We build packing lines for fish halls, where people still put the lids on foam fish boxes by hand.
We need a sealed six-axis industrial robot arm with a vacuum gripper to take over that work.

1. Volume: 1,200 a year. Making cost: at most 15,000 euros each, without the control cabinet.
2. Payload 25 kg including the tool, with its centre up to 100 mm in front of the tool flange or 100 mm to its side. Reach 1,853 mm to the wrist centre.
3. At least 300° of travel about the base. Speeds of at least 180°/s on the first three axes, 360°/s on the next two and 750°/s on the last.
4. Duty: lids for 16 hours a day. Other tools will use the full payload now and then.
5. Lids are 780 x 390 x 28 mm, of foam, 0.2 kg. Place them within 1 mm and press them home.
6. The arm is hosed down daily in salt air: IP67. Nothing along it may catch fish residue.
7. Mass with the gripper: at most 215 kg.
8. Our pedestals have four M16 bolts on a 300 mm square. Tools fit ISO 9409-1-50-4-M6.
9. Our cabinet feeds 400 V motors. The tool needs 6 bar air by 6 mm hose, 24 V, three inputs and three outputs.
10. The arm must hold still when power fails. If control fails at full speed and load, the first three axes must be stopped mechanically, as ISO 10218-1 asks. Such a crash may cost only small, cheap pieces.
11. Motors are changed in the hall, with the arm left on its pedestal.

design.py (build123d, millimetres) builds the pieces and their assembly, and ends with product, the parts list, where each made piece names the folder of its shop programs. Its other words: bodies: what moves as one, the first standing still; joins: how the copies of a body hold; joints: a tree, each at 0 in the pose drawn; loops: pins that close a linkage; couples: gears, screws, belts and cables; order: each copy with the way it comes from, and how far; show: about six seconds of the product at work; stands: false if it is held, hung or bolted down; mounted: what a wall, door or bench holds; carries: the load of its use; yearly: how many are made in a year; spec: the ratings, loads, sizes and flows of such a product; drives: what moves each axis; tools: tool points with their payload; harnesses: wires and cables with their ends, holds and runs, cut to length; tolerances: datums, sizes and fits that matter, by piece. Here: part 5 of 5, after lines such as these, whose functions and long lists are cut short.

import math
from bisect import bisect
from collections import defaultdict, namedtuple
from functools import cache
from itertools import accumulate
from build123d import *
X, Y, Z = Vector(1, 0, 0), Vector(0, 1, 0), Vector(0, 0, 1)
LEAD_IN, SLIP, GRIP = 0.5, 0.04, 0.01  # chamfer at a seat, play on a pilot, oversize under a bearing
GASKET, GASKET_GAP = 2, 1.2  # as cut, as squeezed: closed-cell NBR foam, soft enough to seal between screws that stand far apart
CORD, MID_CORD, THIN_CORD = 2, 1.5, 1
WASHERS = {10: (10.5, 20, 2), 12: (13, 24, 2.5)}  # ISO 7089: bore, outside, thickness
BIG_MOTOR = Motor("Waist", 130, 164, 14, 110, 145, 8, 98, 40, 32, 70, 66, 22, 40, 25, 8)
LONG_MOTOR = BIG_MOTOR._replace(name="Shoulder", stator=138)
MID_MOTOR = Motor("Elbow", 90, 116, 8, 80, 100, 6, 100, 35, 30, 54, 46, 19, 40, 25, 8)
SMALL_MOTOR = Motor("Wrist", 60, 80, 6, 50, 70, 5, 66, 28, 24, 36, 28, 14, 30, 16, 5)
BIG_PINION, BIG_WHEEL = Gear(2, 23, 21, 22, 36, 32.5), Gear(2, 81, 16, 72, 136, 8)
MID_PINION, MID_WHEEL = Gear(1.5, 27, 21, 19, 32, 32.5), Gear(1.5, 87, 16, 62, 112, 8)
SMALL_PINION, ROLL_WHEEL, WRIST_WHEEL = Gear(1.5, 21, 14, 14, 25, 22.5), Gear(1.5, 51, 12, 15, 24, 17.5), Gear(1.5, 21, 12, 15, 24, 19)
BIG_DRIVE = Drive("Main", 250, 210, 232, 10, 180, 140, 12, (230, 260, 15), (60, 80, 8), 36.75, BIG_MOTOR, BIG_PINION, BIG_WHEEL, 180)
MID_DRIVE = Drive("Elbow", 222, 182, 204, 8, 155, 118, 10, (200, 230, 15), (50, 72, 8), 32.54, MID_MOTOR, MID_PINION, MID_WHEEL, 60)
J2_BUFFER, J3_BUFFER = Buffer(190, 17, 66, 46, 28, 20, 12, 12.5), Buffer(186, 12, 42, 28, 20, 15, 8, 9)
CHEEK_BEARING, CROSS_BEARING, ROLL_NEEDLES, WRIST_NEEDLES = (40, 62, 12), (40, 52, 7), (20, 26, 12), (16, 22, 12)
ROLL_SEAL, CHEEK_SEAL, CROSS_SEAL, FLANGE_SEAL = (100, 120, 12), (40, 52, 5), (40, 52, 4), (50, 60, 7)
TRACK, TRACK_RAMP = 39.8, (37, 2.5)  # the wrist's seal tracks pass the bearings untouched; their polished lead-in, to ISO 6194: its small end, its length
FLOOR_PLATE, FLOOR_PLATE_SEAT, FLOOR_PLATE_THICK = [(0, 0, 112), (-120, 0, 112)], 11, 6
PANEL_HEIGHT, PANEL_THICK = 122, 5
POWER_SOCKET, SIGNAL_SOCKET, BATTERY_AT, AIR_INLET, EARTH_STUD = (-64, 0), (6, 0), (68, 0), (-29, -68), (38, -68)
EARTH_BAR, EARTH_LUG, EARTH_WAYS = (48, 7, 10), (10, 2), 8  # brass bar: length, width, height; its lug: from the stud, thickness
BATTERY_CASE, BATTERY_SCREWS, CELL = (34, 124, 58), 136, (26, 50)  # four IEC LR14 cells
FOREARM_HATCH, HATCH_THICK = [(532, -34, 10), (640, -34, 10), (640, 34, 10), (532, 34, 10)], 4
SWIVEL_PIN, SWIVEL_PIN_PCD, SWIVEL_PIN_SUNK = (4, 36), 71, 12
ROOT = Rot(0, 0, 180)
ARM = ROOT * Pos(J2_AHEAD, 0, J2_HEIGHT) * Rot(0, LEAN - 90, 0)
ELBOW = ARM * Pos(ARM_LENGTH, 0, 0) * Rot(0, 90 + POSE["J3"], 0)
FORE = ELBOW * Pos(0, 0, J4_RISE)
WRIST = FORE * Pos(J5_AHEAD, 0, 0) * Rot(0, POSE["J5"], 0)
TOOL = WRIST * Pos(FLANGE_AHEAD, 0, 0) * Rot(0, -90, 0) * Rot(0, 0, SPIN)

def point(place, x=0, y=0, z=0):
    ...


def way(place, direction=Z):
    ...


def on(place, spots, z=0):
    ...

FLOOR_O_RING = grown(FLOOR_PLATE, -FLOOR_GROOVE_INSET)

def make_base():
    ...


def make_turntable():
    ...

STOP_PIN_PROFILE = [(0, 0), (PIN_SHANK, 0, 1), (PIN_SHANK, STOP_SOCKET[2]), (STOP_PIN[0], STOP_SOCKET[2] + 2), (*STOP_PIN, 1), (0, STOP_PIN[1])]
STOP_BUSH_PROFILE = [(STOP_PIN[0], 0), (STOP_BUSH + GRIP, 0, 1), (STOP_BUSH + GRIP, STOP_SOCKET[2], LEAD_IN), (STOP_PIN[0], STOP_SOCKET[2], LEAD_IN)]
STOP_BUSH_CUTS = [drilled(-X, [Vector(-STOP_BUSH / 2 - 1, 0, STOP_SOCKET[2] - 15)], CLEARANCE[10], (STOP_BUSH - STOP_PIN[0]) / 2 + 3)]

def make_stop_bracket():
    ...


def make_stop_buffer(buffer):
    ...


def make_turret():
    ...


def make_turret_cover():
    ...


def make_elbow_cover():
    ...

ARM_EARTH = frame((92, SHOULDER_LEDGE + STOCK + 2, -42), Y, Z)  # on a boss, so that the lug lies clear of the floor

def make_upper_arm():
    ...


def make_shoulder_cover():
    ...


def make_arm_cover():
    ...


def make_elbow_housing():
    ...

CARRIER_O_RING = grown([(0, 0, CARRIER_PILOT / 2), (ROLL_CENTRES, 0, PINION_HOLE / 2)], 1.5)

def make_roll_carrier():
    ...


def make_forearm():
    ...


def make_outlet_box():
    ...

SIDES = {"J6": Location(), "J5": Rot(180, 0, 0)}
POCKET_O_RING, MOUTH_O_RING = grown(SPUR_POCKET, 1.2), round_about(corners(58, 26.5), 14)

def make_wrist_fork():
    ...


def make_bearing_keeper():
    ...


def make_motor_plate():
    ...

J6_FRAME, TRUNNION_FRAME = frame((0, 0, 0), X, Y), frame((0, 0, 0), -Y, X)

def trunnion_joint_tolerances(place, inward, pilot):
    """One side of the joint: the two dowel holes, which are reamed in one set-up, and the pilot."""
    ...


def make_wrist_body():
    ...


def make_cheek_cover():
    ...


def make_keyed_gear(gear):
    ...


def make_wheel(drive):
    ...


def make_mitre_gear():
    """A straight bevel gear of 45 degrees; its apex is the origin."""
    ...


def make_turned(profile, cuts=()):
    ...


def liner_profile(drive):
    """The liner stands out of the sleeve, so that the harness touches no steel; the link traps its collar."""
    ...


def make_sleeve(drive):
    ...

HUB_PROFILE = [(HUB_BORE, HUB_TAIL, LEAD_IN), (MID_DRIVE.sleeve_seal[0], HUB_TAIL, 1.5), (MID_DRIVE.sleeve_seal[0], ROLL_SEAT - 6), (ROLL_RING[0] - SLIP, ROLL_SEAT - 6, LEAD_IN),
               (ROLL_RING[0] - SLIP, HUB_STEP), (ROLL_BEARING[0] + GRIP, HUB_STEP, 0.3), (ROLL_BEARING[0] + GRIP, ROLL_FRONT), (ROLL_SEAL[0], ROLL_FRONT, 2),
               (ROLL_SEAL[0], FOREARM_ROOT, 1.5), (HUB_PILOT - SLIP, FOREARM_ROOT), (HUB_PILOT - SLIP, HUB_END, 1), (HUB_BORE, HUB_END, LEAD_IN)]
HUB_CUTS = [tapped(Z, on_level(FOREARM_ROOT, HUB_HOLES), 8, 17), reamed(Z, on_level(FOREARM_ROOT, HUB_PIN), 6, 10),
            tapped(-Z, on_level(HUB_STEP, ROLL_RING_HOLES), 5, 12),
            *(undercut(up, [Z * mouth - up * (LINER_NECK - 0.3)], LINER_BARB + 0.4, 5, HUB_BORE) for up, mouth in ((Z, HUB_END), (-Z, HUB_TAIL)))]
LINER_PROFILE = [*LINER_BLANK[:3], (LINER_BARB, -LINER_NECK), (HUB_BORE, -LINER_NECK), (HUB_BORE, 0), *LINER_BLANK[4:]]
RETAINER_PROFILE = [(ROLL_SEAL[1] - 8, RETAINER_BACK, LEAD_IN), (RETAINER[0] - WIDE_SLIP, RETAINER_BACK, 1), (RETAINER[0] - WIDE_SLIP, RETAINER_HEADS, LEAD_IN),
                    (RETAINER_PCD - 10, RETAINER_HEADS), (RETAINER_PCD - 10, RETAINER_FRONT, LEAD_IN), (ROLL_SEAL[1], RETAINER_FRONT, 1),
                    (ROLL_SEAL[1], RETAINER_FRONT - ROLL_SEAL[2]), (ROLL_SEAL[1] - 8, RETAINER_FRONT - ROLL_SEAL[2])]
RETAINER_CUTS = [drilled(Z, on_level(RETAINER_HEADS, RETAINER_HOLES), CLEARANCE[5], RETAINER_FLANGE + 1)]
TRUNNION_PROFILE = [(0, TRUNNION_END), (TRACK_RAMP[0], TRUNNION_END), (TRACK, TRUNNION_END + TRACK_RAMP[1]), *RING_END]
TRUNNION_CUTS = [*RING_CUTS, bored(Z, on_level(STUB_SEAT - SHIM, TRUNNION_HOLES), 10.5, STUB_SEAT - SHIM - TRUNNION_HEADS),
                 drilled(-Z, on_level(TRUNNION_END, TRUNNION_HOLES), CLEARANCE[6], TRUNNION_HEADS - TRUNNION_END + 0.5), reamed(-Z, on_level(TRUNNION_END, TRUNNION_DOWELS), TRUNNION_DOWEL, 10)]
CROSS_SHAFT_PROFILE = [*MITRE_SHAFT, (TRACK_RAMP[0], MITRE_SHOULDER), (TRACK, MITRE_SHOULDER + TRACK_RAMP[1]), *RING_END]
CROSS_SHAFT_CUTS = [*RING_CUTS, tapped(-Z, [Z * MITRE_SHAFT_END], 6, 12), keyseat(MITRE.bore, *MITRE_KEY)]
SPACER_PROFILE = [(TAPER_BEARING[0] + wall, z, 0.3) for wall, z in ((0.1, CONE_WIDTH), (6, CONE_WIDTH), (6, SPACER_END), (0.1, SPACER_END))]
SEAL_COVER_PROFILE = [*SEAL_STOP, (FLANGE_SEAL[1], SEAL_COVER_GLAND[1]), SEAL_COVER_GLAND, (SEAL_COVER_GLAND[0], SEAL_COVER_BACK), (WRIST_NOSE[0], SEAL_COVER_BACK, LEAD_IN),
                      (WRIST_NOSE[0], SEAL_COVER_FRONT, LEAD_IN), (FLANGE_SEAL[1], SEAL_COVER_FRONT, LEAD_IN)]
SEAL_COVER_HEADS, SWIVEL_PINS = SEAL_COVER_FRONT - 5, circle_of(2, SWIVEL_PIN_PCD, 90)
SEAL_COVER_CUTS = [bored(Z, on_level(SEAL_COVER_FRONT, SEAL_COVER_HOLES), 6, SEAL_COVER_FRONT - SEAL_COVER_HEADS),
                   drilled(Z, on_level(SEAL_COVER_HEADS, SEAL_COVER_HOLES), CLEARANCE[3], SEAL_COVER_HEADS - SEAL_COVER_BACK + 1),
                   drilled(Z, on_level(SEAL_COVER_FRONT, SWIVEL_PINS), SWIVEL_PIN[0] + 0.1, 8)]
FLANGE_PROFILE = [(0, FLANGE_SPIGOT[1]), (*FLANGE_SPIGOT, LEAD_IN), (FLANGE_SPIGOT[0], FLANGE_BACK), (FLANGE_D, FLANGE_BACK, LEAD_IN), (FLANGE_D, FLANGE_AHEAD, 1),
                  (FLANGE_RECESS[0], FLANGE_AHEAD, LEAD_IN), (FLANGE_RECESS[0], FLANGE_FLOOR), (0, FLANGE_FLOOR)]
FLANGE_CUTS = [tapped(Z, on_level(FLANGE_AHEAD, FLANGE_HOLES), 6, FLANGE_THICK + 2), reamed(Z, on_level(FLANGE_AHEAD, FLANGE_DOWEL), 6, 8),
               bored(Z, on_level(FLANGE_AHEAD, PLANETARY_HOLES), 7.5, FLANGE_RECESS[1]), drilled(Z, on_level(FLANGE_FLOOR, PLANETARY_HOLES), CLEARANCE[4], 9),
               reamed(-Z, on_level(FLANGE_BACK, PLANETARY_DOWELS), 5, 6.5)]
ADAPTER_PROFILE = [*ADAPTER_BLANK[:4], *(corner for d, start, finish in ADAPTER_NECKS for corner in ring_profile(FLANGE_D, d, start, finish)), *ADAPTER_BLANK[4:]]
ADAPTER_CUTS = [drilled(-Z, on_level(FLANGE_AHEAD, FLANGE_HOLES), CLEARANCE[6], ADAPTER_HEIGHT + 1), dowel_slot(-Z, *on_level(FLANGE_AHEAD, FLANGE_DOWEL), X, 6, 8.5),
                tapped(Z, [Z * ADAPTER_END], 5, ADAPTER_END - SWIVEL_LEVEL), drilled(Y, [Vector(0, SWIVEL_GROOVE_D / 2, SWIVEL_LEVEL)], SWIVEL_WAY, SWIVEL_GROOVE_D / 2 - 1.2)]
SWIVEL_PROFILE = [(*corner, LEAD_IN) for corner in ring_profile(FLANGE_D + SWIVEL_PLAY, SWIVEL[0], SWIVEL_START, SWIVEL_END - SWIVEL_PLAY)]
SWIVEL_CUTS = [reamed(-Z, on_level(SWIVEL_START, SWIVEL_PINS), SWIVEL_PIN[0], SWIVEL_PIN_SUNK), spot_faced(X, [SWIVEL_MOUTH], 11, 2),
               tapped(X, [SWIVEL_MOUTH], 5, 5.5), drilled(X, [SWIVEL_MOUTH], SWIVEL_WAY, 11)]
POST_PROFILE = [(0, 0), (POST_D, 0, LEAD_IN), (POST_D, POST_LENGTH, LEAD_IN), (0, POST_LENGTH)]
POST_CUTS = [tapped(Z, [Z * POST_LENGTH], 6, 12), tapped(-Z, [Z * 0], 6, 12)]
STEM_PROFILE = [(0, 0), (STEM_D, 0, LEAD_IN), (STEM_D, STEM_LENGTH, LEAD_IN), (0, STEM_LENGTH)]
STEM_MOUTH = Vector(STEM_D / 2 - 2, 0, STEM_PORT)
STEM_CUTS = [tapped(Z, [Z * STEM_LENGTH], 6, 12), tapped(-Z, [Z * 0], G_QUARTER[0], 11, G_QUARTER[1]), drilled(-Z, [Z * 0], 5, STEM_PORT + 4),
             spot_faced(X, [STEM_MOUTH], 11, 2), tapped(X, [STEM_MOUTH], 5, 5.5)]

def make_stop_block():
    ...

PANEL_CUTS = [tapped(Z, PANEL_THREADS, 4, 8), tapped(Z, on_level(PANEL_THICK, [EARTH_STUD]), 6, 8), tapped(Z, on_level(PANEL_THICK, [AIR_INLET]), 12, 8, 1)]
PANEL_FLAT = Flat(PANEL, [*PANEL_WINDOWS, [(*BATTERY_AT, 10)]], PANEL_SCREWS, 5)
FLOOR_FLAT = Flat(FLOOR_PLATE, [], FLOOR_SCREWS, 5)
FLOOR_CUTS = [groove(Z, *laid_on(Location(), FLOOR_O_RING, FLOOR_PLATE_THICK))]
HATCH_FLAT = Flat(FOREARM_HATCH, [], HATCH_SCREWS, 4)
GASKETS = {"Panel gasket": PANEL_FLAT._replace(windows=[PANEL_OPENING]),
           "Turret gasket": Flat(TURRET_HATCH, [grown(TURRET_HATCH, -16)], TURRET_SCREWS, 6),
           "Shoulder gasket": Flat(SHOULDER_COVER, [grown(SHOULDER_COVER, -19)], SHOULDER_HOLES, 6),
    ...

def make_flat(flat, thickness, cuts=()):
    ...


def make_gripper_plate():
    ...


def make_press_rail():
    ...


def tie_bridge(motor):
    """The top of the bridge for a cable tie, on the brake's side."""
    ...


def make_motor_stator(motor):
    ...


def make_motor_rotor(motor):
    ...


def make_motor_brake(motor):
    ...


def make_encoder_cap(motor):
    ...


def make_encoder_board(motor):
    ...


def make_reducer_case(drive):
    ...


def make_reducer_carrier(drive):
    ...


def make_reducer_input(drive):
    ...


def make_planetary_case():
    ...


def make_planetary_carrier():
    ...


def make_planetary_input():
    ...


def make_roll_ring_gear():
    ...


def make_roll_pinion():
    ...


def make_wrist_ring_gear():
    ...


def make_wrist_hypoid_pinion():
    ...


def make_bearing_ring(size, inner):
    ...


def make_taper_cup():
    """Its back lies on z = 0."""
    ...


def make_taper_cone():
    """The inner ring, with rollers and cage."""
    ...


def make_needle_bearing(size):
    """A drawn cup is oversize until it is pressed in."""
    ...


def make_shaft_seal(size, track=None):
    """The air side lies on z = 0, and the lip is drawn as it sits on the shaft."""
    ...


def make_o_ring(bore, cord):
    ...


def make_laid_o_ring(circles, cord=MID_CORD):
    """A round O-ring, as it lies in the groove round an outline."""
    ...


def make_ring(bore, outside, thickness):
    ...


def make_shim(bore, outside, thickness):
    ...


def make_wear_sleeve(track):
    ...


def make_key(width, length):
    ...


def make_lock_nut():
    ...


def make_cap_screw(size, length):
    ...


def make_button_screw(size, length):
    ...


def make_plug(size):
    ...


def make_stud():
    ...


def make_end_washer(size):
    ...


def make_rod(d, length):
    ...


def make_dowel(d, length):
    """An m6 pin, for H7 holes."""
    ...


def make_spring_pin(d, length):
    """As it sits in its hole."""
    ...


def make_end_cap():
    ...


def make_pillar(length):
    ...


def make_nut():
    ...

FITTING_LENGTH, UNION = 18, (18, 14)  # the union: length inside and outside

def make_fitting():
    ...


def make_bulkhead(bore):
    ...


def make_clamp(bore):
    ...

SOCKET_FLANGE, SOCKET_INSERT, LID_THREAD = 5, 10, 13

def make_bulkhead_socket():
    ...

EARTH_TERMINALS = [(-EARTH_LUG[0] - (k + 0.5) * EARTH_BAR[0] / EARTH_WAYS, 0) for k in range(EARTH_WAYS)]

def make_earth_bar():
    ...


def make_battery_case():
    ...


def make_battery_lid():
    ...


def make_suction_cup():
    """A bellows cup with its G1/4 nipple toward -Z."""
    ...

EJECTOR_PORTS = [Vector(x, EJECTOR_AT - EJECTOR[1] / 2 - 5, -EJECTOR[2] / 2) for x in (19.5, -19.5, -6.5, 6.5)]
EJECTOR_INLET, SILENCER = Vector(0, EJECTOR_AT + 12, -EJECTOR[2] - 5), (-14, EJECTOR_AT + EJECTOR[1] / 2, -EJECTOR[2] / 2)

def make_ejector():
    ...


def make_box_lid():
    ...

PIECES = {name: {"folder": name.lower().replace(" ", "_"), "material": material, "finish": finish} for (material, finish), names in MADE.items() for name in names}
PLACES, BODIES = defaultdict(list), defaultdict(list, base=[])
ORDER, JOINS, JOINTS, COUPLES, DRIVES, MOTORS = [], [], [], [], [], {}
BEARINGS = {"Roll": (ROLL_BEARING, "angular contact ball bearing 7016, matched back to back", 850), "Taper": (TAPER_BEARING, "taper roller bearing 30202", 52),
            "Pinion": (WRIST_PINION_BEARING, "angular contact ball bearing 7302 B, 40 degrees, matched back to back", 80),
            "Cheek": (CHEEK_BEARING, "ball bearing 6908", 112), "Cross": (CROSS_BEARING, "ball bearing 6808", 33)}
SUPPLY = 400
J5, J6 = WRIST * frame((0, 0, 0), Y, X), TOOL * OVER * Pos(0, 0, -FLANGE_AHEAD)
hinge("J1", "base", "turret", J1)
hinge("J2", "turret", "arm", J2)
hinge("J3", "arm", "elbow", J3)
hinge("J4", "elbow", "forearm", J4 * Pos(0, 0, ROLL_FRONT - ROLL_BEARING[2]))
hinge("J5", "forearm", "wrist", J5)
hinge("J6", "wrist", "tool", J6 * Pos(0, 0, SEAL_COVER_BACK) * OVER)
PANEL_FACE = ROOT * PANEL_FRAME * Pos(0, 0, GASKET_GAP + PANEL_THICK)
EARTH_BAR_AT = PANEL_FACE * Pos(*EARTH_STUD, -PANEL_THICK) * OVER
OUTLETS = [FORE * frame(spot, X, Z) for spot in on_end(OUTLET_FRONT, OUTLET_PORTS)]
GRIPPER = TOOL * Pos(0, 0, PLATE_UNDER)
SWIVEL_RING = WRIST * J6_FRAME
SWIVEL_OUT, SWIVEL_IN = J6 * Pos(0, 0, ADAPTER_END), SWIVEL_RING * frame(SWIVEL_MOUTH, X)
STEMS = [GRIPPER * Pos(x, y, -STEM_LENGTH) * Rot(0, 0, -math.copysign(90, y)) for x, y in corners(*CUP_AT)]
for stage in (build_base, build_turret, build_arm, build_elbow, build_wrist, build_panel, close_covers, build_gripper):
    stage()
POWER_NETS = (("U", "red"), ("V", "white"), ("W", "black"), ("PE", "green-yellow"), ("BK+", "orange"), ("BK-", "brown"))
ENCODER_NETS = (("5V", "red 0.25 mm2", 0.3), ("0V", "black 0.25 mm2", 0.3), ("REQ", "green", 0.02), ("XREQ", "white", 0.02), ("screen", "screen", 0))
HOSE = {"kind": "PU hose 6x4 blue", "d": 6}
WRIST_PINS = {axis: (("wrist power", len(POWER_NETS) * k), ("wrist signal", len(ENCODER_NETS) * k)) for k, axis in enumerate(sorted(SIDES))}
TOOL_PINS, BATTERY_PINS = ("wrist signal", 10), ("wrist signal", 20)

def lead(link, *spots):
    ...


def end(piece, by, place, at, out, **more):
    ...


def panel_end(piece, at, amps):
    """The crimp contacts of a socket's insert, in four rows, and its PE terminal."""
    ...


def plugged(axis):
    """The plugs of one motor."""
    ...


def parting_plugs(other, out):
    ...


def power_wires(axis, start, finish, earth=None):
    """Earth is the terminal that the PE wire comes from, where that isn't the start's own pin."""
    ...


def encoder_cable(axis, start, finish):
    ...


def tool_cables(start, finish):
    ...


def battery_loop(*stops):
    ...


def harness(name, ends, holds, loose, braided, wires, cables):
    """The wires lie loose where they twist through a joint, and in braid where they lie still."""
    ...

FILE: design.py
def arm_harness():
    ends = {"power": panel_end("Power socket-1", POWER_SOCKET, 16), "signal": panel_end("Signal socket-1", SIGNAL_SOCKET, 10),
            "battery": end("Battery case-1", "JST XH 3", PANEL_FACE, (*BATTERY_AT, -SOCKET_INSERT), -Z, row=list(way(PANEL_FACE, X))),
            "earth": end("Earth bar-1", "ferrule", EARTH_BAR_AT, (-EARTH_LUG[0] - EARTH_BAR[0] / 2, 0, EARTH_BAR[2]), Z,
                         pins={str(k): list(spot) for k, spot in enumerate(on(EARTH_BAR_AT, EARTH_TERMINALS, EARTH_BAR[2]), 1)}),
            "arm earth": end("Earth screw-1", "ring M6", ARM * ARM_EARTH, (0, 0, 0), X, row=list(way(ARM, Y))),
            "air in": end("Air union-1", "fitting", PANEL_FACE, (*AIR_INLET, -UNION[0]), -Z), **parting_plugs("Forearm", Z)}
    wires = [["PE", *between, "AWG12 PTFE flex 600 V green-yellow"] for between in (("power.PE", "earth.8"), ("earth.7", "arm earth.1"))]
    cables, near = [{**HOSE, "from": "air in", "to": "wrist air"}], sorted(MOTORS.keys() - SIDES)
    for k, axis in enumerate(sorted(MOTORS)):
        power, signal = WRIST_PINS.get(axis, ((f"{axis} power", 0), (f"{axis} encoder", 0)))
        ends |= plugged(axis) if axis in near else {}
        wires += power_wires(axis, ("power", len(POWER_NETS) * k), power, f"earth.{k + 1}")
        cables.append(encoder_cable(axis, ("signal", len(ENCODER_NETS) * k), signal))
    cables += tool_cables(("signal", 30), TOOL_PINS) + battery_loop(("battery", 0), *((f"{axis} encoder", len(ENCODER_NETS)) for axis in near), BATTERY_PINS)
    breakouts = {"panel": (ROOT, (-150, 84, 110), X), "J1": (ROOT, (-95, 86, 104), X)}
    holds = {name: {"at": list(point(link, *at)), "along": list(way(link, along))} for name, (link, at, along) in breakouts.items()}
    for axis in ("J1", "J2", "J3"):
        motor, brake, place, _ = MOTORS[axis]
        holds[f"{axis} tie"] = {"tie": brake, "at": list(point(place, *(tie_bridge(motor) - X * 4))), "along": list(way(place, Y))}
    loose = [["panel", 56, "J1", 77, "base"],
             ["base", 620, *lead(ROOT, (35, 70, 102), (45, 20, 115), (8, 0, 160), (0, 0, 220), (0, 0, 360), (-18, -36, 460)), "turret low"],
             ["turret low", 73, "turret high"],
             ["turret high", 548, *lead(ROOT, (-8, -80, 685), (40, -105, 700), (72, -80, 662), (75, -20, 650)), *lead(ARM, (0, 120, 0), (13, 176, 0), (52, 190, 7)), "arm low"],
             ["arm high", 585, *lead(ARM, (780, 153, 10), (850, 166, 6), (895, 145, 0), (905, 90, 0)), *lead(ELBOW, (0, -50, 0), (0, -130, 0), (-3, -168, 18)), "elbow"],
             ["power", 110, "panel"],
             ["signal", 145, *lead(ROOT, (-205, 40, 116)), "panel"],
             ["air in", 130, *lead(ROOT, (-198, 55, 80)), "panel"],
             ["earth", 150, *lead(ROOT, (-205, 10, 58), (-188, 60, 78)), "panel"],
             ["arm low", 115, *lead(ARM, (128, 172, 8), (104, 154, 4)), "arm earth"],
             ["elbow", 170, *lead(ELBOW, (-10, -175, 100), (-33, -165, 122), (-56, -154, 100)), "wrist air"]]
    braided = [["battery", 250, *lead(ROOT, (-205, -45, 155), (-195, 15, 170), (-190, 62, 148)), "panel"],
               ["J1", 150, *lead(ROOT, (-50, 78, 85), (-58, 55, 55)), "J1 encoder"],
               ["J1", 122, *lead(ROOT, (-45, 68, 98)), "J1 tie", 110, *lead(ROOT, (-52, -42, 70)), "J1 power"],
               ["turret low", 225, *lead(ROOT, (-15, -95, 590), (5, -170, 612), (24, -203, 590)), "J2 power"],
               ["turret low", 202, *lead(ROOT, (-14, -104, 615), (20, -163, 622)), "J2 tie", 110, *lead(ROOT, (118, -196, 598)), "J2 encoder"],
               ["arm low", 625, *lead(ARM, (260, 161, 25), (460, 150, 30), (620, 146, 22)), "arm high"],
               ["elbow", 285, *lead(ELBOW, (-12, -182, 105), (-36, -190, 112), (-44, -198, 75), (-10, -205, 38), (40, -200, 25)), "J3 encoder"],
               ["elbow", 195, *lead(ELBOW, (-4, -170, 98), (12, -150, 98), (32, -152, 60), (42, -162, 25)), "J3 tie", 85, *lead(ELBOW, (38, -188, -42)), "J3 power"],
               ["elbow", 150, *lead(ELBOW, (-8, -186, 108), (8, -202, 122)), "J4 power"],
               ["elbow", 195, *lead(ELBOW, (-6, -180, 125), (25, -195, 150)), "J4 encoder"],
               ["elbow", 180, *lead(ELBOW, (-10, -170, 105), (-26, -145, 125), (-44, -118, 105)), "wrist power"],
               ["elbow", 195, *lead(ELBOW, (-9, -174, 112), (-29, -155, 136), (-49, -137, 112)), "wrist signal"]]
    return harness("Arm", ends, holds, loose, braided, wires, cables)


def forearm_harness():
    ends = {**parting_plugs("Arm", -Z), "air out": end("Air union-2", "fitting", OUTLETS[0], Z * -UNION[0], -Z),
            "tool": end("Tool socket-1", "JST PHD 2x5", OUTLETS[1], Z * -UNION[0], -Z, row=list(way(OUTLETS[1], X)), keyed="coding rib and label")}
    wires, cables = [], [{**HOSE, "from": "wrist air", "to": "air out"}, *tool_cables(TOOL_PINS, ("tool", 0)),
                         *battery_loop(BATTERY_PINS, *((f"{axis} encoder", len(ENCODER_NETS)) for axis in WRIST_PINS))]
    for axis, (power, signal) in WRIST_PINS.items():
        ends |= plugged(axis)
        wires += power_wires(axis, power, (f"{axis} power", 0))
        cables.append(encoder_cable(axis, signal, (f"{axis} encoder", 0)))
    loose = [["wrist power", 140, *lead(ELBOW, (-50, -110, 12), (-54, -91, -4), (-56, -72, 14)), "elbow rear"],
             ["wrist signal", 180, *lead(ELBOW, (-54, -130, 4), (-58, -102, -18), (-58, -73, 8)), "elbow rear"],
             ["wrist air", 200, *lead(ELBOW, (-62, -146, 8), (-68, -110, -18), (-62, -75, 10)), "elbow rear"],
             ["elbow rear", 600, *lead(ELBOW, (-56, -66, 105), (-42, -28, 130), (15, -2, 122)), *lead(FORE, (75, 0, 0), (230, 0, 0)), "forearm"],
             ["forearm", 230, *lead(FORE, (465, 12, 20), (468, 44, 25), (432, 54, 18), (430, 82, 13), (460, 91, 13)), "air out"]]
    braided = [*(["forearm", 183, f"{axis} {plug}"] for axis in SIDES for plug in ("power", "encoder")),
               ["forearm", 165, *lead(FORE, (450, 25, -8), (448, 70, -13), (465, 90, -13)), "tool"]]
    return harness("Forearm", ends, {}, loose, braided, wires, cables)


def hose(name, start, finish, length, *via):
    return {"name": name, "ends": {"a": start, "b": finish}, "runs": [["a", length, *via, "b"]], "cables": [{**HOSE, "from": "a", "to": "b"}]}


def gripper_air():
    """The hose is clamped on the forearm, and crosses J5 in one free bow beside the wrist, as far as the gripper's plate lets J5 bend: 104 degrees either way."""
    ends = {"a": end("Air union-2", "fitting", OUTLETS[0], Z * UNION[1], Z), "b": end("Hose fitting-6", "fitting", SWIVEL_IN, Z * FITTING_LENGTH, Z)}
    run = ["a", 150, "hose", 430, *lead(FORE, (773, 102, 30), (885, 102, 40)), *lead(WRIST, (80, 112, 75)), "b"]
    return harness("Gripper air", ends, {}, [run], [], [], [{**HOSE, "from": "a", "to": "b"}])


HARNESSES = [arm_harness(), forearm_harness(), gripper_air(),
             hose("Ejector air", end("Hose fitting-5", "fitting", SWIVEL_OUT, Z * FITTING_LENGTH, Z), end("Ejector-1", "fitting", GRIPPER, EJECTOR_INLET, -Y), 135),
             *(hose(f"Vacuum {k}", end("Ejector-1", "fitting", GRIPPER, port, -Y), end(f"Hose fitting-{k}", "fitting", stem, STEM_MOUTH + X * FITTING_LENGTH, X), length)
               for k, (port, stem, length) in enumerate(zip(EJECTOR_PORTS, STEMS, (125, 125, 170, 170)), 1))]


def copies(piece, shape):
    return [place * shape for place in PLACES[piece]]


if __name__ == "__main__":
    assembly = Compound(children=[
        *copies("Base", make_base()),  # Base
        *copies("Plug M10", make_plug(10)),  # Plug M10
        *copies("Main reducer case", make_reducer_case(BIG_DRIVE)),  # Main reducer case
        *copies("Main reducer carrier", make_reducer_carrier(BIG_DRIVE)),  # Main reducer carrier
        *copies("Main reducer input", make_reducer_input(BIG_DRIVE)),  # Main reducer input
        *copies("Main wheel", make_wheel(BIG_DRIVE)),  # Main wheel
        *copies("Shaft seal 180x200x10", make_shaft_seal((180, 200, 10))),  # Shaft seal 180x200x10
        *copies("Screw M5x16", make_cap_screw(5, 16)),  # Screw M5x16
        *copies("O-ring 212x2", make_o_ring(212, 2)),  # O-ring 212x2
        *copies("O-ring 60x2", make_o_ring(60, 2)),  # O-ring 60x2
        *copies("O-ring 6x2", make_o_ring(6, 2)),  # O-ring 6x2
        *copies("Main sleeve", make_sleeve(BIG_DRIVE)),  # Main sleeve
        *copies("Main liner", make_turned(liner_profile(BIG_DRIVE))),  # Main liner
        *copies("Dowel 8x20", make_dowel(8, 20)),  # Dowel 8x20
        *copies("Waist motor stator", make_motor_stator(BIG_MOTOR)),  # Waist motor stator
        *copies("Waist motor rotor", make_motor_rotor(BIG_MOTOR)),  # Waist motor rotor
        *copies("Waist motor brake", make_motor_brake(BIG_MOTOR)),  # Waist motor brake
        *copies("Waist encoder", make_encoder_cap(BIG_MOTOR)),  # Waist encoder
        *copies("Waist encoder board", make_encoder_board(BIG_MOTOR)),  # Waist encoder board
        *copies("Main pinion", make_keyed_gear(BIG_PINION)),  # Main pinion
        *copies("O-ring 112x2", make_o_ring(112, 2)),  # O-ring 112x2
        *copies("Key 6x25", make_key(6, 25)),  # Key 6x25
        *copies("End washer M8", make_end_washer(8)),  # End washer M8
        *copies("Screw M8x20", make_cap_screw(8, 20)),  # Screw M8x20
        *copies("Shaft seal 60x80x8", make_shaft_seal((60, 80, 8))),  # Shaft seal 60x80x8
        *copies("Screw M10x40", make_cap_screw(10, 40)),  # Screw M10x40
        *copies("Shaft seal 230x260x15", make_shaft_seal((230, 260, 15))),  # Shaft seal 230x260x15
        *copies("Screw M8x25", make_cap_screw(8, 25)),  # Screw M8x25
        *copies("Pillar 100", make_pillar(100)),  # Pillar 100
        *copies("Stop bracket", make_stop_bracket()),  # Stop bracket
        *copies("Stop pin", make_turned(STOP_PIN_PROFILE)),  # Stop pin
        *copies("Stop bush", make_turned(STOP_BUSH_PROFILE, STOP_BUSH_CUTS)),  # Stop bush
        *copies("Screw M8x50", make_cap_screw(8, 50)),  # Screw M8x50
        *copies("Dowel 10x28", make_dowel(10, 28)),  # Dowel 10x28
        *copies("Turntable", make_turntable()),  # Turntable
        *copies("Wear sleeve 230", make_wear_sleeve(230)),  # Wear sleeve 230
        *copies("O-ring 270x2", make_o_ring(270, 2)),  # O-ring 270x2
        *copies("Turret", make_turret()),  # Turret
        *copies("Washer M12", make_ring(*WASHERS[12])),  # Washer M12
        *copies("Screw M12x40", make_cap_screw(12, 40)),  # Screw M12x40
        *copies("Screw M8x30", make_cap_screw(8, 30)),  # Screw M8x30
        *copies("Screw M8x35", make_cap_screw(8, 35)),  # Screw M8x35
        *copies("Plug M16", make_plug(16)),  # Plug M16
        *copies("Shoulder motor stator", make_motor_stator(LONG_MOTOR)),  # Shoulder motor stator
        *copies("Shoulder motor rotor", make_motor_rotor(LONG_MOTOR)),  # Shoulder motor rotor
        *copies("Shoulder motor brake", make_motor_brake(LONG_MOTOR)),  # Shoulder motor brake
        *copies("Shoulder encoder", make_encoder_cap(LONG_MOTOR)),  # Shoulder encoder
        *copies("Shoulder encoder board", make_encoder_board(LONG_MOTOR)),  # Shoulder encoder board
        *copies("Pillar 30", make_pillar(30)),  # Pillar 30
        *copies("Pillar 40", make_pillar(40)),  # Pillar 40
        *copies("Upper arm", make_upper_arm()),  # Upper arm
        *copies("Stop buffer", make_stop_buffer(J2_BUFFER)),  # Stop buffer
        *copies("Elbow buffer", make_stop_buffer(J3_BUFFER)),  # Elbow buffer
        *copies("Screw M12x25", make_cap_screw(12, 25)),  # Screw M12x25
        *copies("Button screw M8x8", make_button_screw(8, 8)),  # Button screw M8x8
        *copies("Screw M10x12", make_cap_screw(10, 12)),  # Screw M10x12
        *copies("Wear sleeve 200", make_wear_sleeve(200)),  # Wear sleeve 200
        *copies("Pillar 15", make_pillar(15)),  # Pillar 15
        *copies("J4 ring gear", make_roll_ring_gear()),  # J4 ring gear
        *copies("Roll hub", make_turned(HUB_PROFILE, HUB_CUTS)),  # Roll hub
        *copies("Hub liner", make_turned(LINER_PROFILE)),  # Hub liner
        *copies("Roll bearing outer ring", make_bearing_ring(BEARINGS["Roll"][0], inner=False)),  # Roll bearing outer ring
        *copies("Roll bearing inner ring", make_bearing_ring(BEARINGS["Roll"][0], inner=True)),  # Roll bearing inner ring
        *copies("Shim 80x100x1", make_shim(80, 100, 1)),  # Shim 80x100x1
        *copies("Screw M5x20", make_cap_screw(5, 20)),  # Screw M5x20
        *copies("Spring pin 6x16", make_spring_pin(6, 16)),  # Spring pin 6x16
        *copies("J4 hypoid pinion", make_roll_pinion()),  # J4 hypoid pinion
        *copies("Roll wheel", make_keyed_gear(ROLL_WHEEL)),  # Roll wheel
        *copies("Shim 15x21x1", make_shim(15, 21, 1)),  # Shim 15x21x1
        *copies("Key 5x16", make_key(5, 16)),  # Key 5x16
        *copies("Wrist motor stator", make_motor_stator(SMALL_MOTOR)),  # Wrist motor stator
        *copies("Wrist motor rotor", make_motor_rotor(SMALL_MOTOR)),  # Wrist motor rotor
        *copies("Wrist motor brake", make_motor_brake(SMALL_MOTOR)),  # Wrist motor brake
        *copies("Wrist encoder", make_encoder_cap(SMALL_MOTOR)),  # Wrist encoder
        *copies("Wrist encoder board", make_encoder_board(SMALL_MOTOR)),  # Wrist encoder board
        *copies("Wrist pinion", make_keyed_gear(SMALL_PINION)),  # Wrist pinion
        *copies("O-ring 52x2", make_o_ring(52, 2)),  # O-ring 52x2
        *copies("End washer M5", make_end_washer(5)),  # End washer M5
        *copies("Button screw M5x12", make_button_screw(5, 12)),  # Button screw M5x12
        *copies("Taper bearing outer ring", make_taper_cup()),  # Taper bearing outer ring
        *copies("Taper bearing inner ring", make_taper_cone()),  # Taper bearing inner ring
        *copies("Roll carrier", make_roll_carrier()),  # Roll carrier
        *copies("Carrier spacer", make_turned(SPACER_PROFILE)),  # Carrier spacer
        *copies("Shim 15x21x0.5", make_shim(15, 21, 0.5)),  # Shim 15x21x0.5
        *copies("Lock nut", make_lock_nut()),  # Lock nut
        *copies("Carrier O-ring", make_laid_o_ring(CARRIER_O_RING)),  # Carrier O-ring
        *copies("End cap", make_end_cap()),  # End cap
        *copies("Screw M5x12", make_cap_screw(5, 12)),  # Screw M5x12
        *copies("Elbow housing", make_elbow_housing()),  # Elbow housing
        *copies("Shaft seal 50x72x8", make_shaft_seal((50, 72, 8))),  # Shaft seal 50x72x8
        *copies("Shim 112x125x1", make_shim(112, 125, 1)),  # Shim 112x125x1
        *copies("O-ring 125x2", make_o_ring(125, 2)),  # O-ring 125x2
        *copies("Bearing retainer", make_turned(RETAINER_PROFILE, RETAINER_CUTS)),  # Bearing retainer
        *copies("Screw M5x25", make_cap_screw(5, 25)),  # Screw M5x25
        *copies("Shaft seal 100x120x12", make_shaft_seal((100, 120, 12))),  # Shaft seal 100x120x12
        *copies("Needle bearing HK2012", make_needle_bearing(ROLL_NEEDLES)),  # Needle bearing HK2012
        *copies("Elbow reducer case", make_reducer_case(MID_DRIVE)),  # Elbow reducer case
        *copies("Elbow reducer carrier", make_reducer_carrier(MID_DRIVE)),  # Elbow reducer carrier
        *copies("Elbow reducer input", make_reducer_input(MID_DRIVE)),  # Elbow reducer input
        *copies("Elbow wheel", make_wheel(MID_DRIVE)),  # Elbow wheel
        *copies("Shaft seal 155x175x10", make_shaft_seal((155, 175, 10))),  # Shaft seal 155x175x10
        *copies("O-ring 184x2", make_o_ring(184, 2)),  # O-ring 184x2
        *copies("O-ring 50x2", make_o_ring(50, 2)),  # O-ring 50x2
        *copies("Elbow sleeve", make_sleeve(MID_DRIVE)),  # Elbow sleeve
        *copies("Elbow liner", make_turned(liner_profile(MID_DRIVE))),  # Elbow liner
        *copies("Elbow motor stator", make_motor_stator(MID_MOTOR)),  # Elbow motor stator
        *copies("Elbow motor rotor", make_motor_rotor(MID_MOTOR)),  # Elbow motor rotor
        *copies("Elbow motor brake", make_motor_brake(MID_MOTOR)),  # Elbow motor brake
        *copies("Elbow encoder", make_encoder_cap(MID_MOTOR)),  # Elbow encoder
        *copies("Elbow encoder board", make_encoder_board(MID_MOTOR)),  # Elbow encoder board
        *copies("Elbow pinion", make_keyed_gear(MID_PINION)),  # Elbow pinion
        *copies("O-ring 82x2", make_o_ring(82, 2)),  # O-ring 82x2
        *copies("Shaft seal 200x230x15", make_shaft_seal((200, 230, 15))),  # Shaft seal 200x230x15
        *copies("Screw M6x20", make_cap_screw(6, 20)),  # Screw M6x20
        *copies("Pillar 120", make_pillar(120)),  # Pillar 120
        *copies("Stop block", make_stop_block()),  # Stop block
        *copies("Washer M10", make_ring(*WASHERS[10])),  # Washer M10
        *copies("Harness clamp 20", make_clamp(20)),  # Harness clamp 20
        *copies("Screw M6x10", make_cap_screw(6, 10)),  # Screw M6x10
        *copies("Harness clamp 17", make_clamp(17)),  # Harness clamp 17
        *copies("Forearm", make_forearm()),  # Forearm
        *copies("O-ring 88x2", make_o_ring(88, 2)),  # O-ring 88x2
        *copies("Button screw M5x6", make_button_screw(5, 6)),  # Button screw M5x6
        *copies("J5 ring gear", make_wrist_ring_gear()),  # J5 ring gear
        *copies("J6 ring gear", make_wrist_ring_gear()),  # J6 ring gear
        *copies("J5 hypoid pinion", make_wrist_hypoid_pinion()),  # J5 hypoid pinion
        *copies("Wrist wheel", make_keyed_gear(WRIST_WHEEL)),  # Wrist wheel
        *copies("Pinion bearing outer ring", make_bearing_ring(BEARINGS["Pinion"][0], inner=False)),  # Pinion bearing outer ring
        *copies("Pinion bearing inner ring", make_bearing_ring(BEARINGS["Pinion"][0], inner=True)),  # Pinion bearing inner ring
        *copies("Shaft seal 40x52x5", make_shaft_seal(CHEEK_SEAL, TRACK)),  # Shaft seal 40x52x5
        *copies("Shaft seal 40x52x4", make_shaft_seal(CROSS_SEAL, TRACK)),  # Shaft seal 40x52x4
        *copies("Needle bearing HK1612", make_needle_bearing(WRIST_NEEDLES)),  # Needle bearing HK1612
        *copies("Bearing keeper", make_bearing_keeper()),  # Bearing keeper
        *copies("Shim 33x42x1", make_shim(33, 42, 1)),  # Shim 33x42x1
        *copies("Pocket O-ring", make_laid_o_ring(POCKET_O_RING)),  # Pocket O-ring
        *copies("J6 hypoid pinion", make_wrist_hypoid_pinion()),  # J6 hypoid pinion
        *copies("Motor plate", make_motor_plate()),  # Motor plate
        *copies("Mouth O-ring", make_laid_o_ring(MOUTH_O_RING)),  # Mouth O-ring
        *copies("Wrist fork", make_wrist_fork()),  # Wrist fork
        *copies("Cheek bearing outer ring", make_bearing_ring(BEARINGS["Cheek"][0], inner=False)),  # Cheek bearing outer ring
        *copies("Cheek bearing inner ring", make_bearing_ring(BEARINGS["Cheek"][0], inner=True)),  # Cheek bearing inner ring
        *copies("Dowel 6x30", make_dowel(6, 30)),  # Dowel 6x30
        *copies("Screw M8x70", make_cap_screw(8, 70)),  # Screw M8x70
        *copies("Harness clamp 14", make_clamp(14)),  # Harness clamp 14
        *copies("Mitre gear", make_mitre_gear()),  # Mitre gear
        *copies("Flange reducer case", make_planetary_case()),  # Flange reducer case
        *copies("Flange reducer carrier", make_planetary_carrier()),  # Flange reducer carrier
        *copies("Flange reducer input", make_planetary_input()),  # Flange reducer input
        *copies("Wrist body", make_wrist_body()),  # Wrist body
        *copies("Cross bearing outer ring", make_bearing_ring(BEARINGS["Cross"][0], inner=False)),  # Cross bearing outer ring
        *copies("Cross bearing inner ring", make_bearing_ring(BEARINGS["Cross"][0], inner=True)),  # Cross bearing inner ring
        *copies("O-ring 40x1.5", make_o_ring(40, 1.5)),  # O-ring 40x1.5
        *copies("Trunnion", make_turned(TRUNNION_PROFILE, TRUNNION_CUTS)),  # Trunnion
        *copies("Shim 40x46x1", make_shim(40, 46, 1)),  # Shim 40x46x1
        *copies("Dowel 8x24", make_dowel(8, 24)),  # Dowel 8x24
        *copies("Cross shaft", make_turned(CROSS_SHAFT_PROFILE, CROSS_SHAFT_CUTS)),  # Cross shaft
        *copies("Shim 17x24x0.5", make_shim(17, 24, 0.5)),  # Shim 17x24x0.5
        *copies("End washer M6", make_end_washer(6)),  # End washer M6
        *copies("Button screw M6x12", make_button_screw(6, 12)),  # Button screw M6x12
        *copies("Screw M6x40", make_cap_screw(6, 40)),  # Screw M6x40
        *copies("Cheek cover", make_cheek_cover()),  # Cheek cover
        *copies("O-ring 97x1.5", make_o_ring(97, 1.5)),  # O-ring 97x1.5
        *copies("Spring pin 6x12", make_spring_pin(6, 12)),  # Spring pin 6x12
        *copies("Dowel 5x12", make_dowel(5, 12)),  # Dowel 5x12
        *copies("Screw M4x12", make_cap_screw(4, 12)),  # Screw M4x12
        *copies("Seal cover", make_turned(SEAL_COVER_PROFILE, SEAL_COVER_CUTS)),  # Seal cover
        *copies("O-ring 60x1", make_o_ring(60, 1)),  # O-ring 60x1
        *copies("Shaft seal 50x60x7", make_shaft_seal((50, 60, 7))),  # Shaft seal 50x60x7
        *copies("Screw M3x25", make_cap_screw(3, 25)),  # Screw M3x25
        *copies("Tool flange", make_turned(FLANGE_PROFILE, FLANGE_CUTS)),  # Tool flange
        *copies("Spring pin 5x12", make_spring_pin(5, 12)),  # Spring pin 5x12
        *copies("Screw M4x16", make_cap_screw(4, 16)),  # Screw M4x16
        *copies("Connector panel", make_flat(PANEL_FLAT, PANEL_THICK, PANEL_CUTS)),  # Connector panel
        *copies("Power socket", make_bulkhead_socket()),  # Power socket
        *copies("Screw M4x10", make_cap_screw(4, 10)),  # Screw M4x10
        *copies("Signal socket", make_bulkhead_socket()),  # Signal socket
        *copies("Battery case", make_battery_case()),  # Battery case
        *copies("Cell", make_rod(*CELL)),  # Cell
        *copies("Battery lid", make_battery_lid()),  # Battery lid
        *copies("Air union", make_bulkhead(6)),  # Air union
        *copies("Earth stud", make_cap_screw(6, 16)),  # Earth stud
        *copies("Earth bar", make_earth_bar()),  # Earth bar
        *copies("Earth nut", make_nut()),  # Earth nut
        *copies("Panel gasket", make_flat(GASKETS["Panel gasket"], GASKET)),  # Panel gasket
        *copies("Floor O-ring", make_laid_o_ring(FLOOR_O_RING, CORD)),  # Floor O-ring
        *copies("Floor plate", make_flat(FLOOR_FLAT, FLOOR_PLATE_THICK, FLOOR_CUTS)),  # Floor plate
        *copies("Turret cover", make_turret_cover()),  # Turret cover
        *copies("Turret gasket", make_flat(GASKETS["Turret gasket"], GASKET)),  # Turret gasket
        *copies("Earth screw", make_cap_screw(6, 10)),  # Earth screw
        *copies("Shoulder cover", make_shoulder_cover()),  # Shoulder cover
        *copies("Shoulder gasket", make_flat(GASKETS["Shoulder gasket"], GASKET)),  # Shoulder gasket
        *copies("Screw M6x16", make_cap_screw(6, 16)),  # Screw M6x16
        *copies("Arm cover", make_arm_cover()),  # Arm cover
        *copies("Arm gasket", make_flat(GASKETS["Arm gasket"], GASKET)),  # Arm gasket
        *copies("Elbow cover", make_elbow_cover()),  # Elbow cover
        *copies("Elbow gasket", make_flat(GASKETS["Elbow gasket"], GASKET)),  # Elbow gasket
        *copies("Tool socket", make_bulkhead(0)),  # Tool socket
        *copies("Outlet box", make_outlet_box()),  # Outlet box

        *copies("Outlet gasket", make_flat(GASKETS["Outlet gasket"], GASKET)),  # Outlet gasket
        *copies("Forearm hatch", make_flat(HATCH_FLAT, HATCH_THICK)),  # Forearm hatch
        *copies("Hatch gasket", make_flat(GASKETS["Hatch gasket"], GASKET)),  # Hatch gasket
        *copies("Press rail", make_press_rail()),  # Press rail
        *copies("Rail stud", make_stud()),  # Rail stud
        *copies("Rail post", make_turned(POST_PROFILE, POST_CUTS)),  # Rail post
        *copies("Gripper plate", make_gripper_plate()),  # Gripper plate
        *copies("Ejector", make_ejector()),  # Ejector
        *copies("Button screw M4x8", make_button_screw(4, 8)),  # Button screw M4x8
        *copies("Cup stem", make_turned(STEM_PROFILE, STEM_CUTS)),  # Cup stem
        *copies("Suction cup", make_suction_cup()),  # Suction cup
        *copies("Hose fitting", make_fitting()),  # Hose fitting
        *copies("Dowel 6x16", make_dowel(6, 16)),  # Dowel 6x16
        *copies("Tool adapter", make_turned(ADAPTER_PROFILE, ADAPTER_CUTS)),  # Tool adapter
        *copies("Swivel ring", make_turned(SWIVEL_PROFILE, SWIVEL_CUTS)),  # Swivel ring
        *copies("Dowel 4x36", make_dowel(*SWIVEL_PIN)),  # Dowel 4x36
        *copies("Harness clamp 6", make_clamp(6)),  # Harness clamp 6
        *copies("Screw M6x35", make_cap_screw(6, 35)),  # Screw M6x35
        *copies("Box lid", make_box_lid()),  # Box lid
    ])

product = {
    "name": "Sealed six-axis robot arm, 25 kg, with lid gripper",
    "yearly": 1200,
    "pieces": PIECES,
    "bodies": BODIES,
    "joins": JOINS,
    "joints": JOINTS,
    "loops": [{"between": ["swivel", "wrist"], "at": list(point(SWIVEL_RING, *SWIVEL_PINS[0], SEAL_COVER_HEADS)), "axis": list(way(J6))}],
    "couples": COUPLES,
    "drives": sorted(DRIVES, key=lambda drive: drive["joint"]),
    "tools": [{"on": "Tool flange-1", "at": list(TOOL.position), "payload_kg": 25}],
    "harnesses": HARNESSES,
    "order": ORDER,
    "tolerances": {"Trunnion": trunnion_joint_tolerances(Location(), 1, TRACK), "Wrist body": trunnion_joint_tolerances(TRUNNION_FRAME, -1, TRACK + SLIP),
                   "together": [["Turntable", "Stop bracket"]]},
    "show": [{"move": {"J2": -12, "J3": -14, "J5": 26}, "seconds": 1},
             {"move": {"J1": -85, "J2": 14, "J3": -22, "J5": 8, "J6": 85}, "seconds": 1.5},
             {"move": {"J1": 0, "J2": -22, "J3": -24, "J4": 40, "J5": 10, "J6": 0}, "seconds": 1.2},
             {"move": {"J1": 88, "J2": 6, "J3": -16, "J4": 0, "J5": 10, "J6": 40}, "seconds": 1.2},
             {"move": {"J1": 0, "J2": -8, "J3": -8, "J5": 16, "J6": 0}, "seconds": 1.1},
             {"move": {"J2": 0, "J3": 0, "J5": 0}, "seconds": 0.7}],
    "carries": [{"on": ["Tool flange-1"], "newtons": 245}],
    "stands": False,
    "mounted": ["Base-1"],
    "spec": {"grams": 215000, "volts": SUPPLY, "ip": 67, "mates": [["Tool flange-1", "PCD 50"]],
             "flows": [{"of": "air", "bar": 0.8, "in": list(point(STEMS[0], z=-10)), "out": list(point(STEMS[0], *(STEM_MOUTH + X * 10))), "bore": 2}]},
}
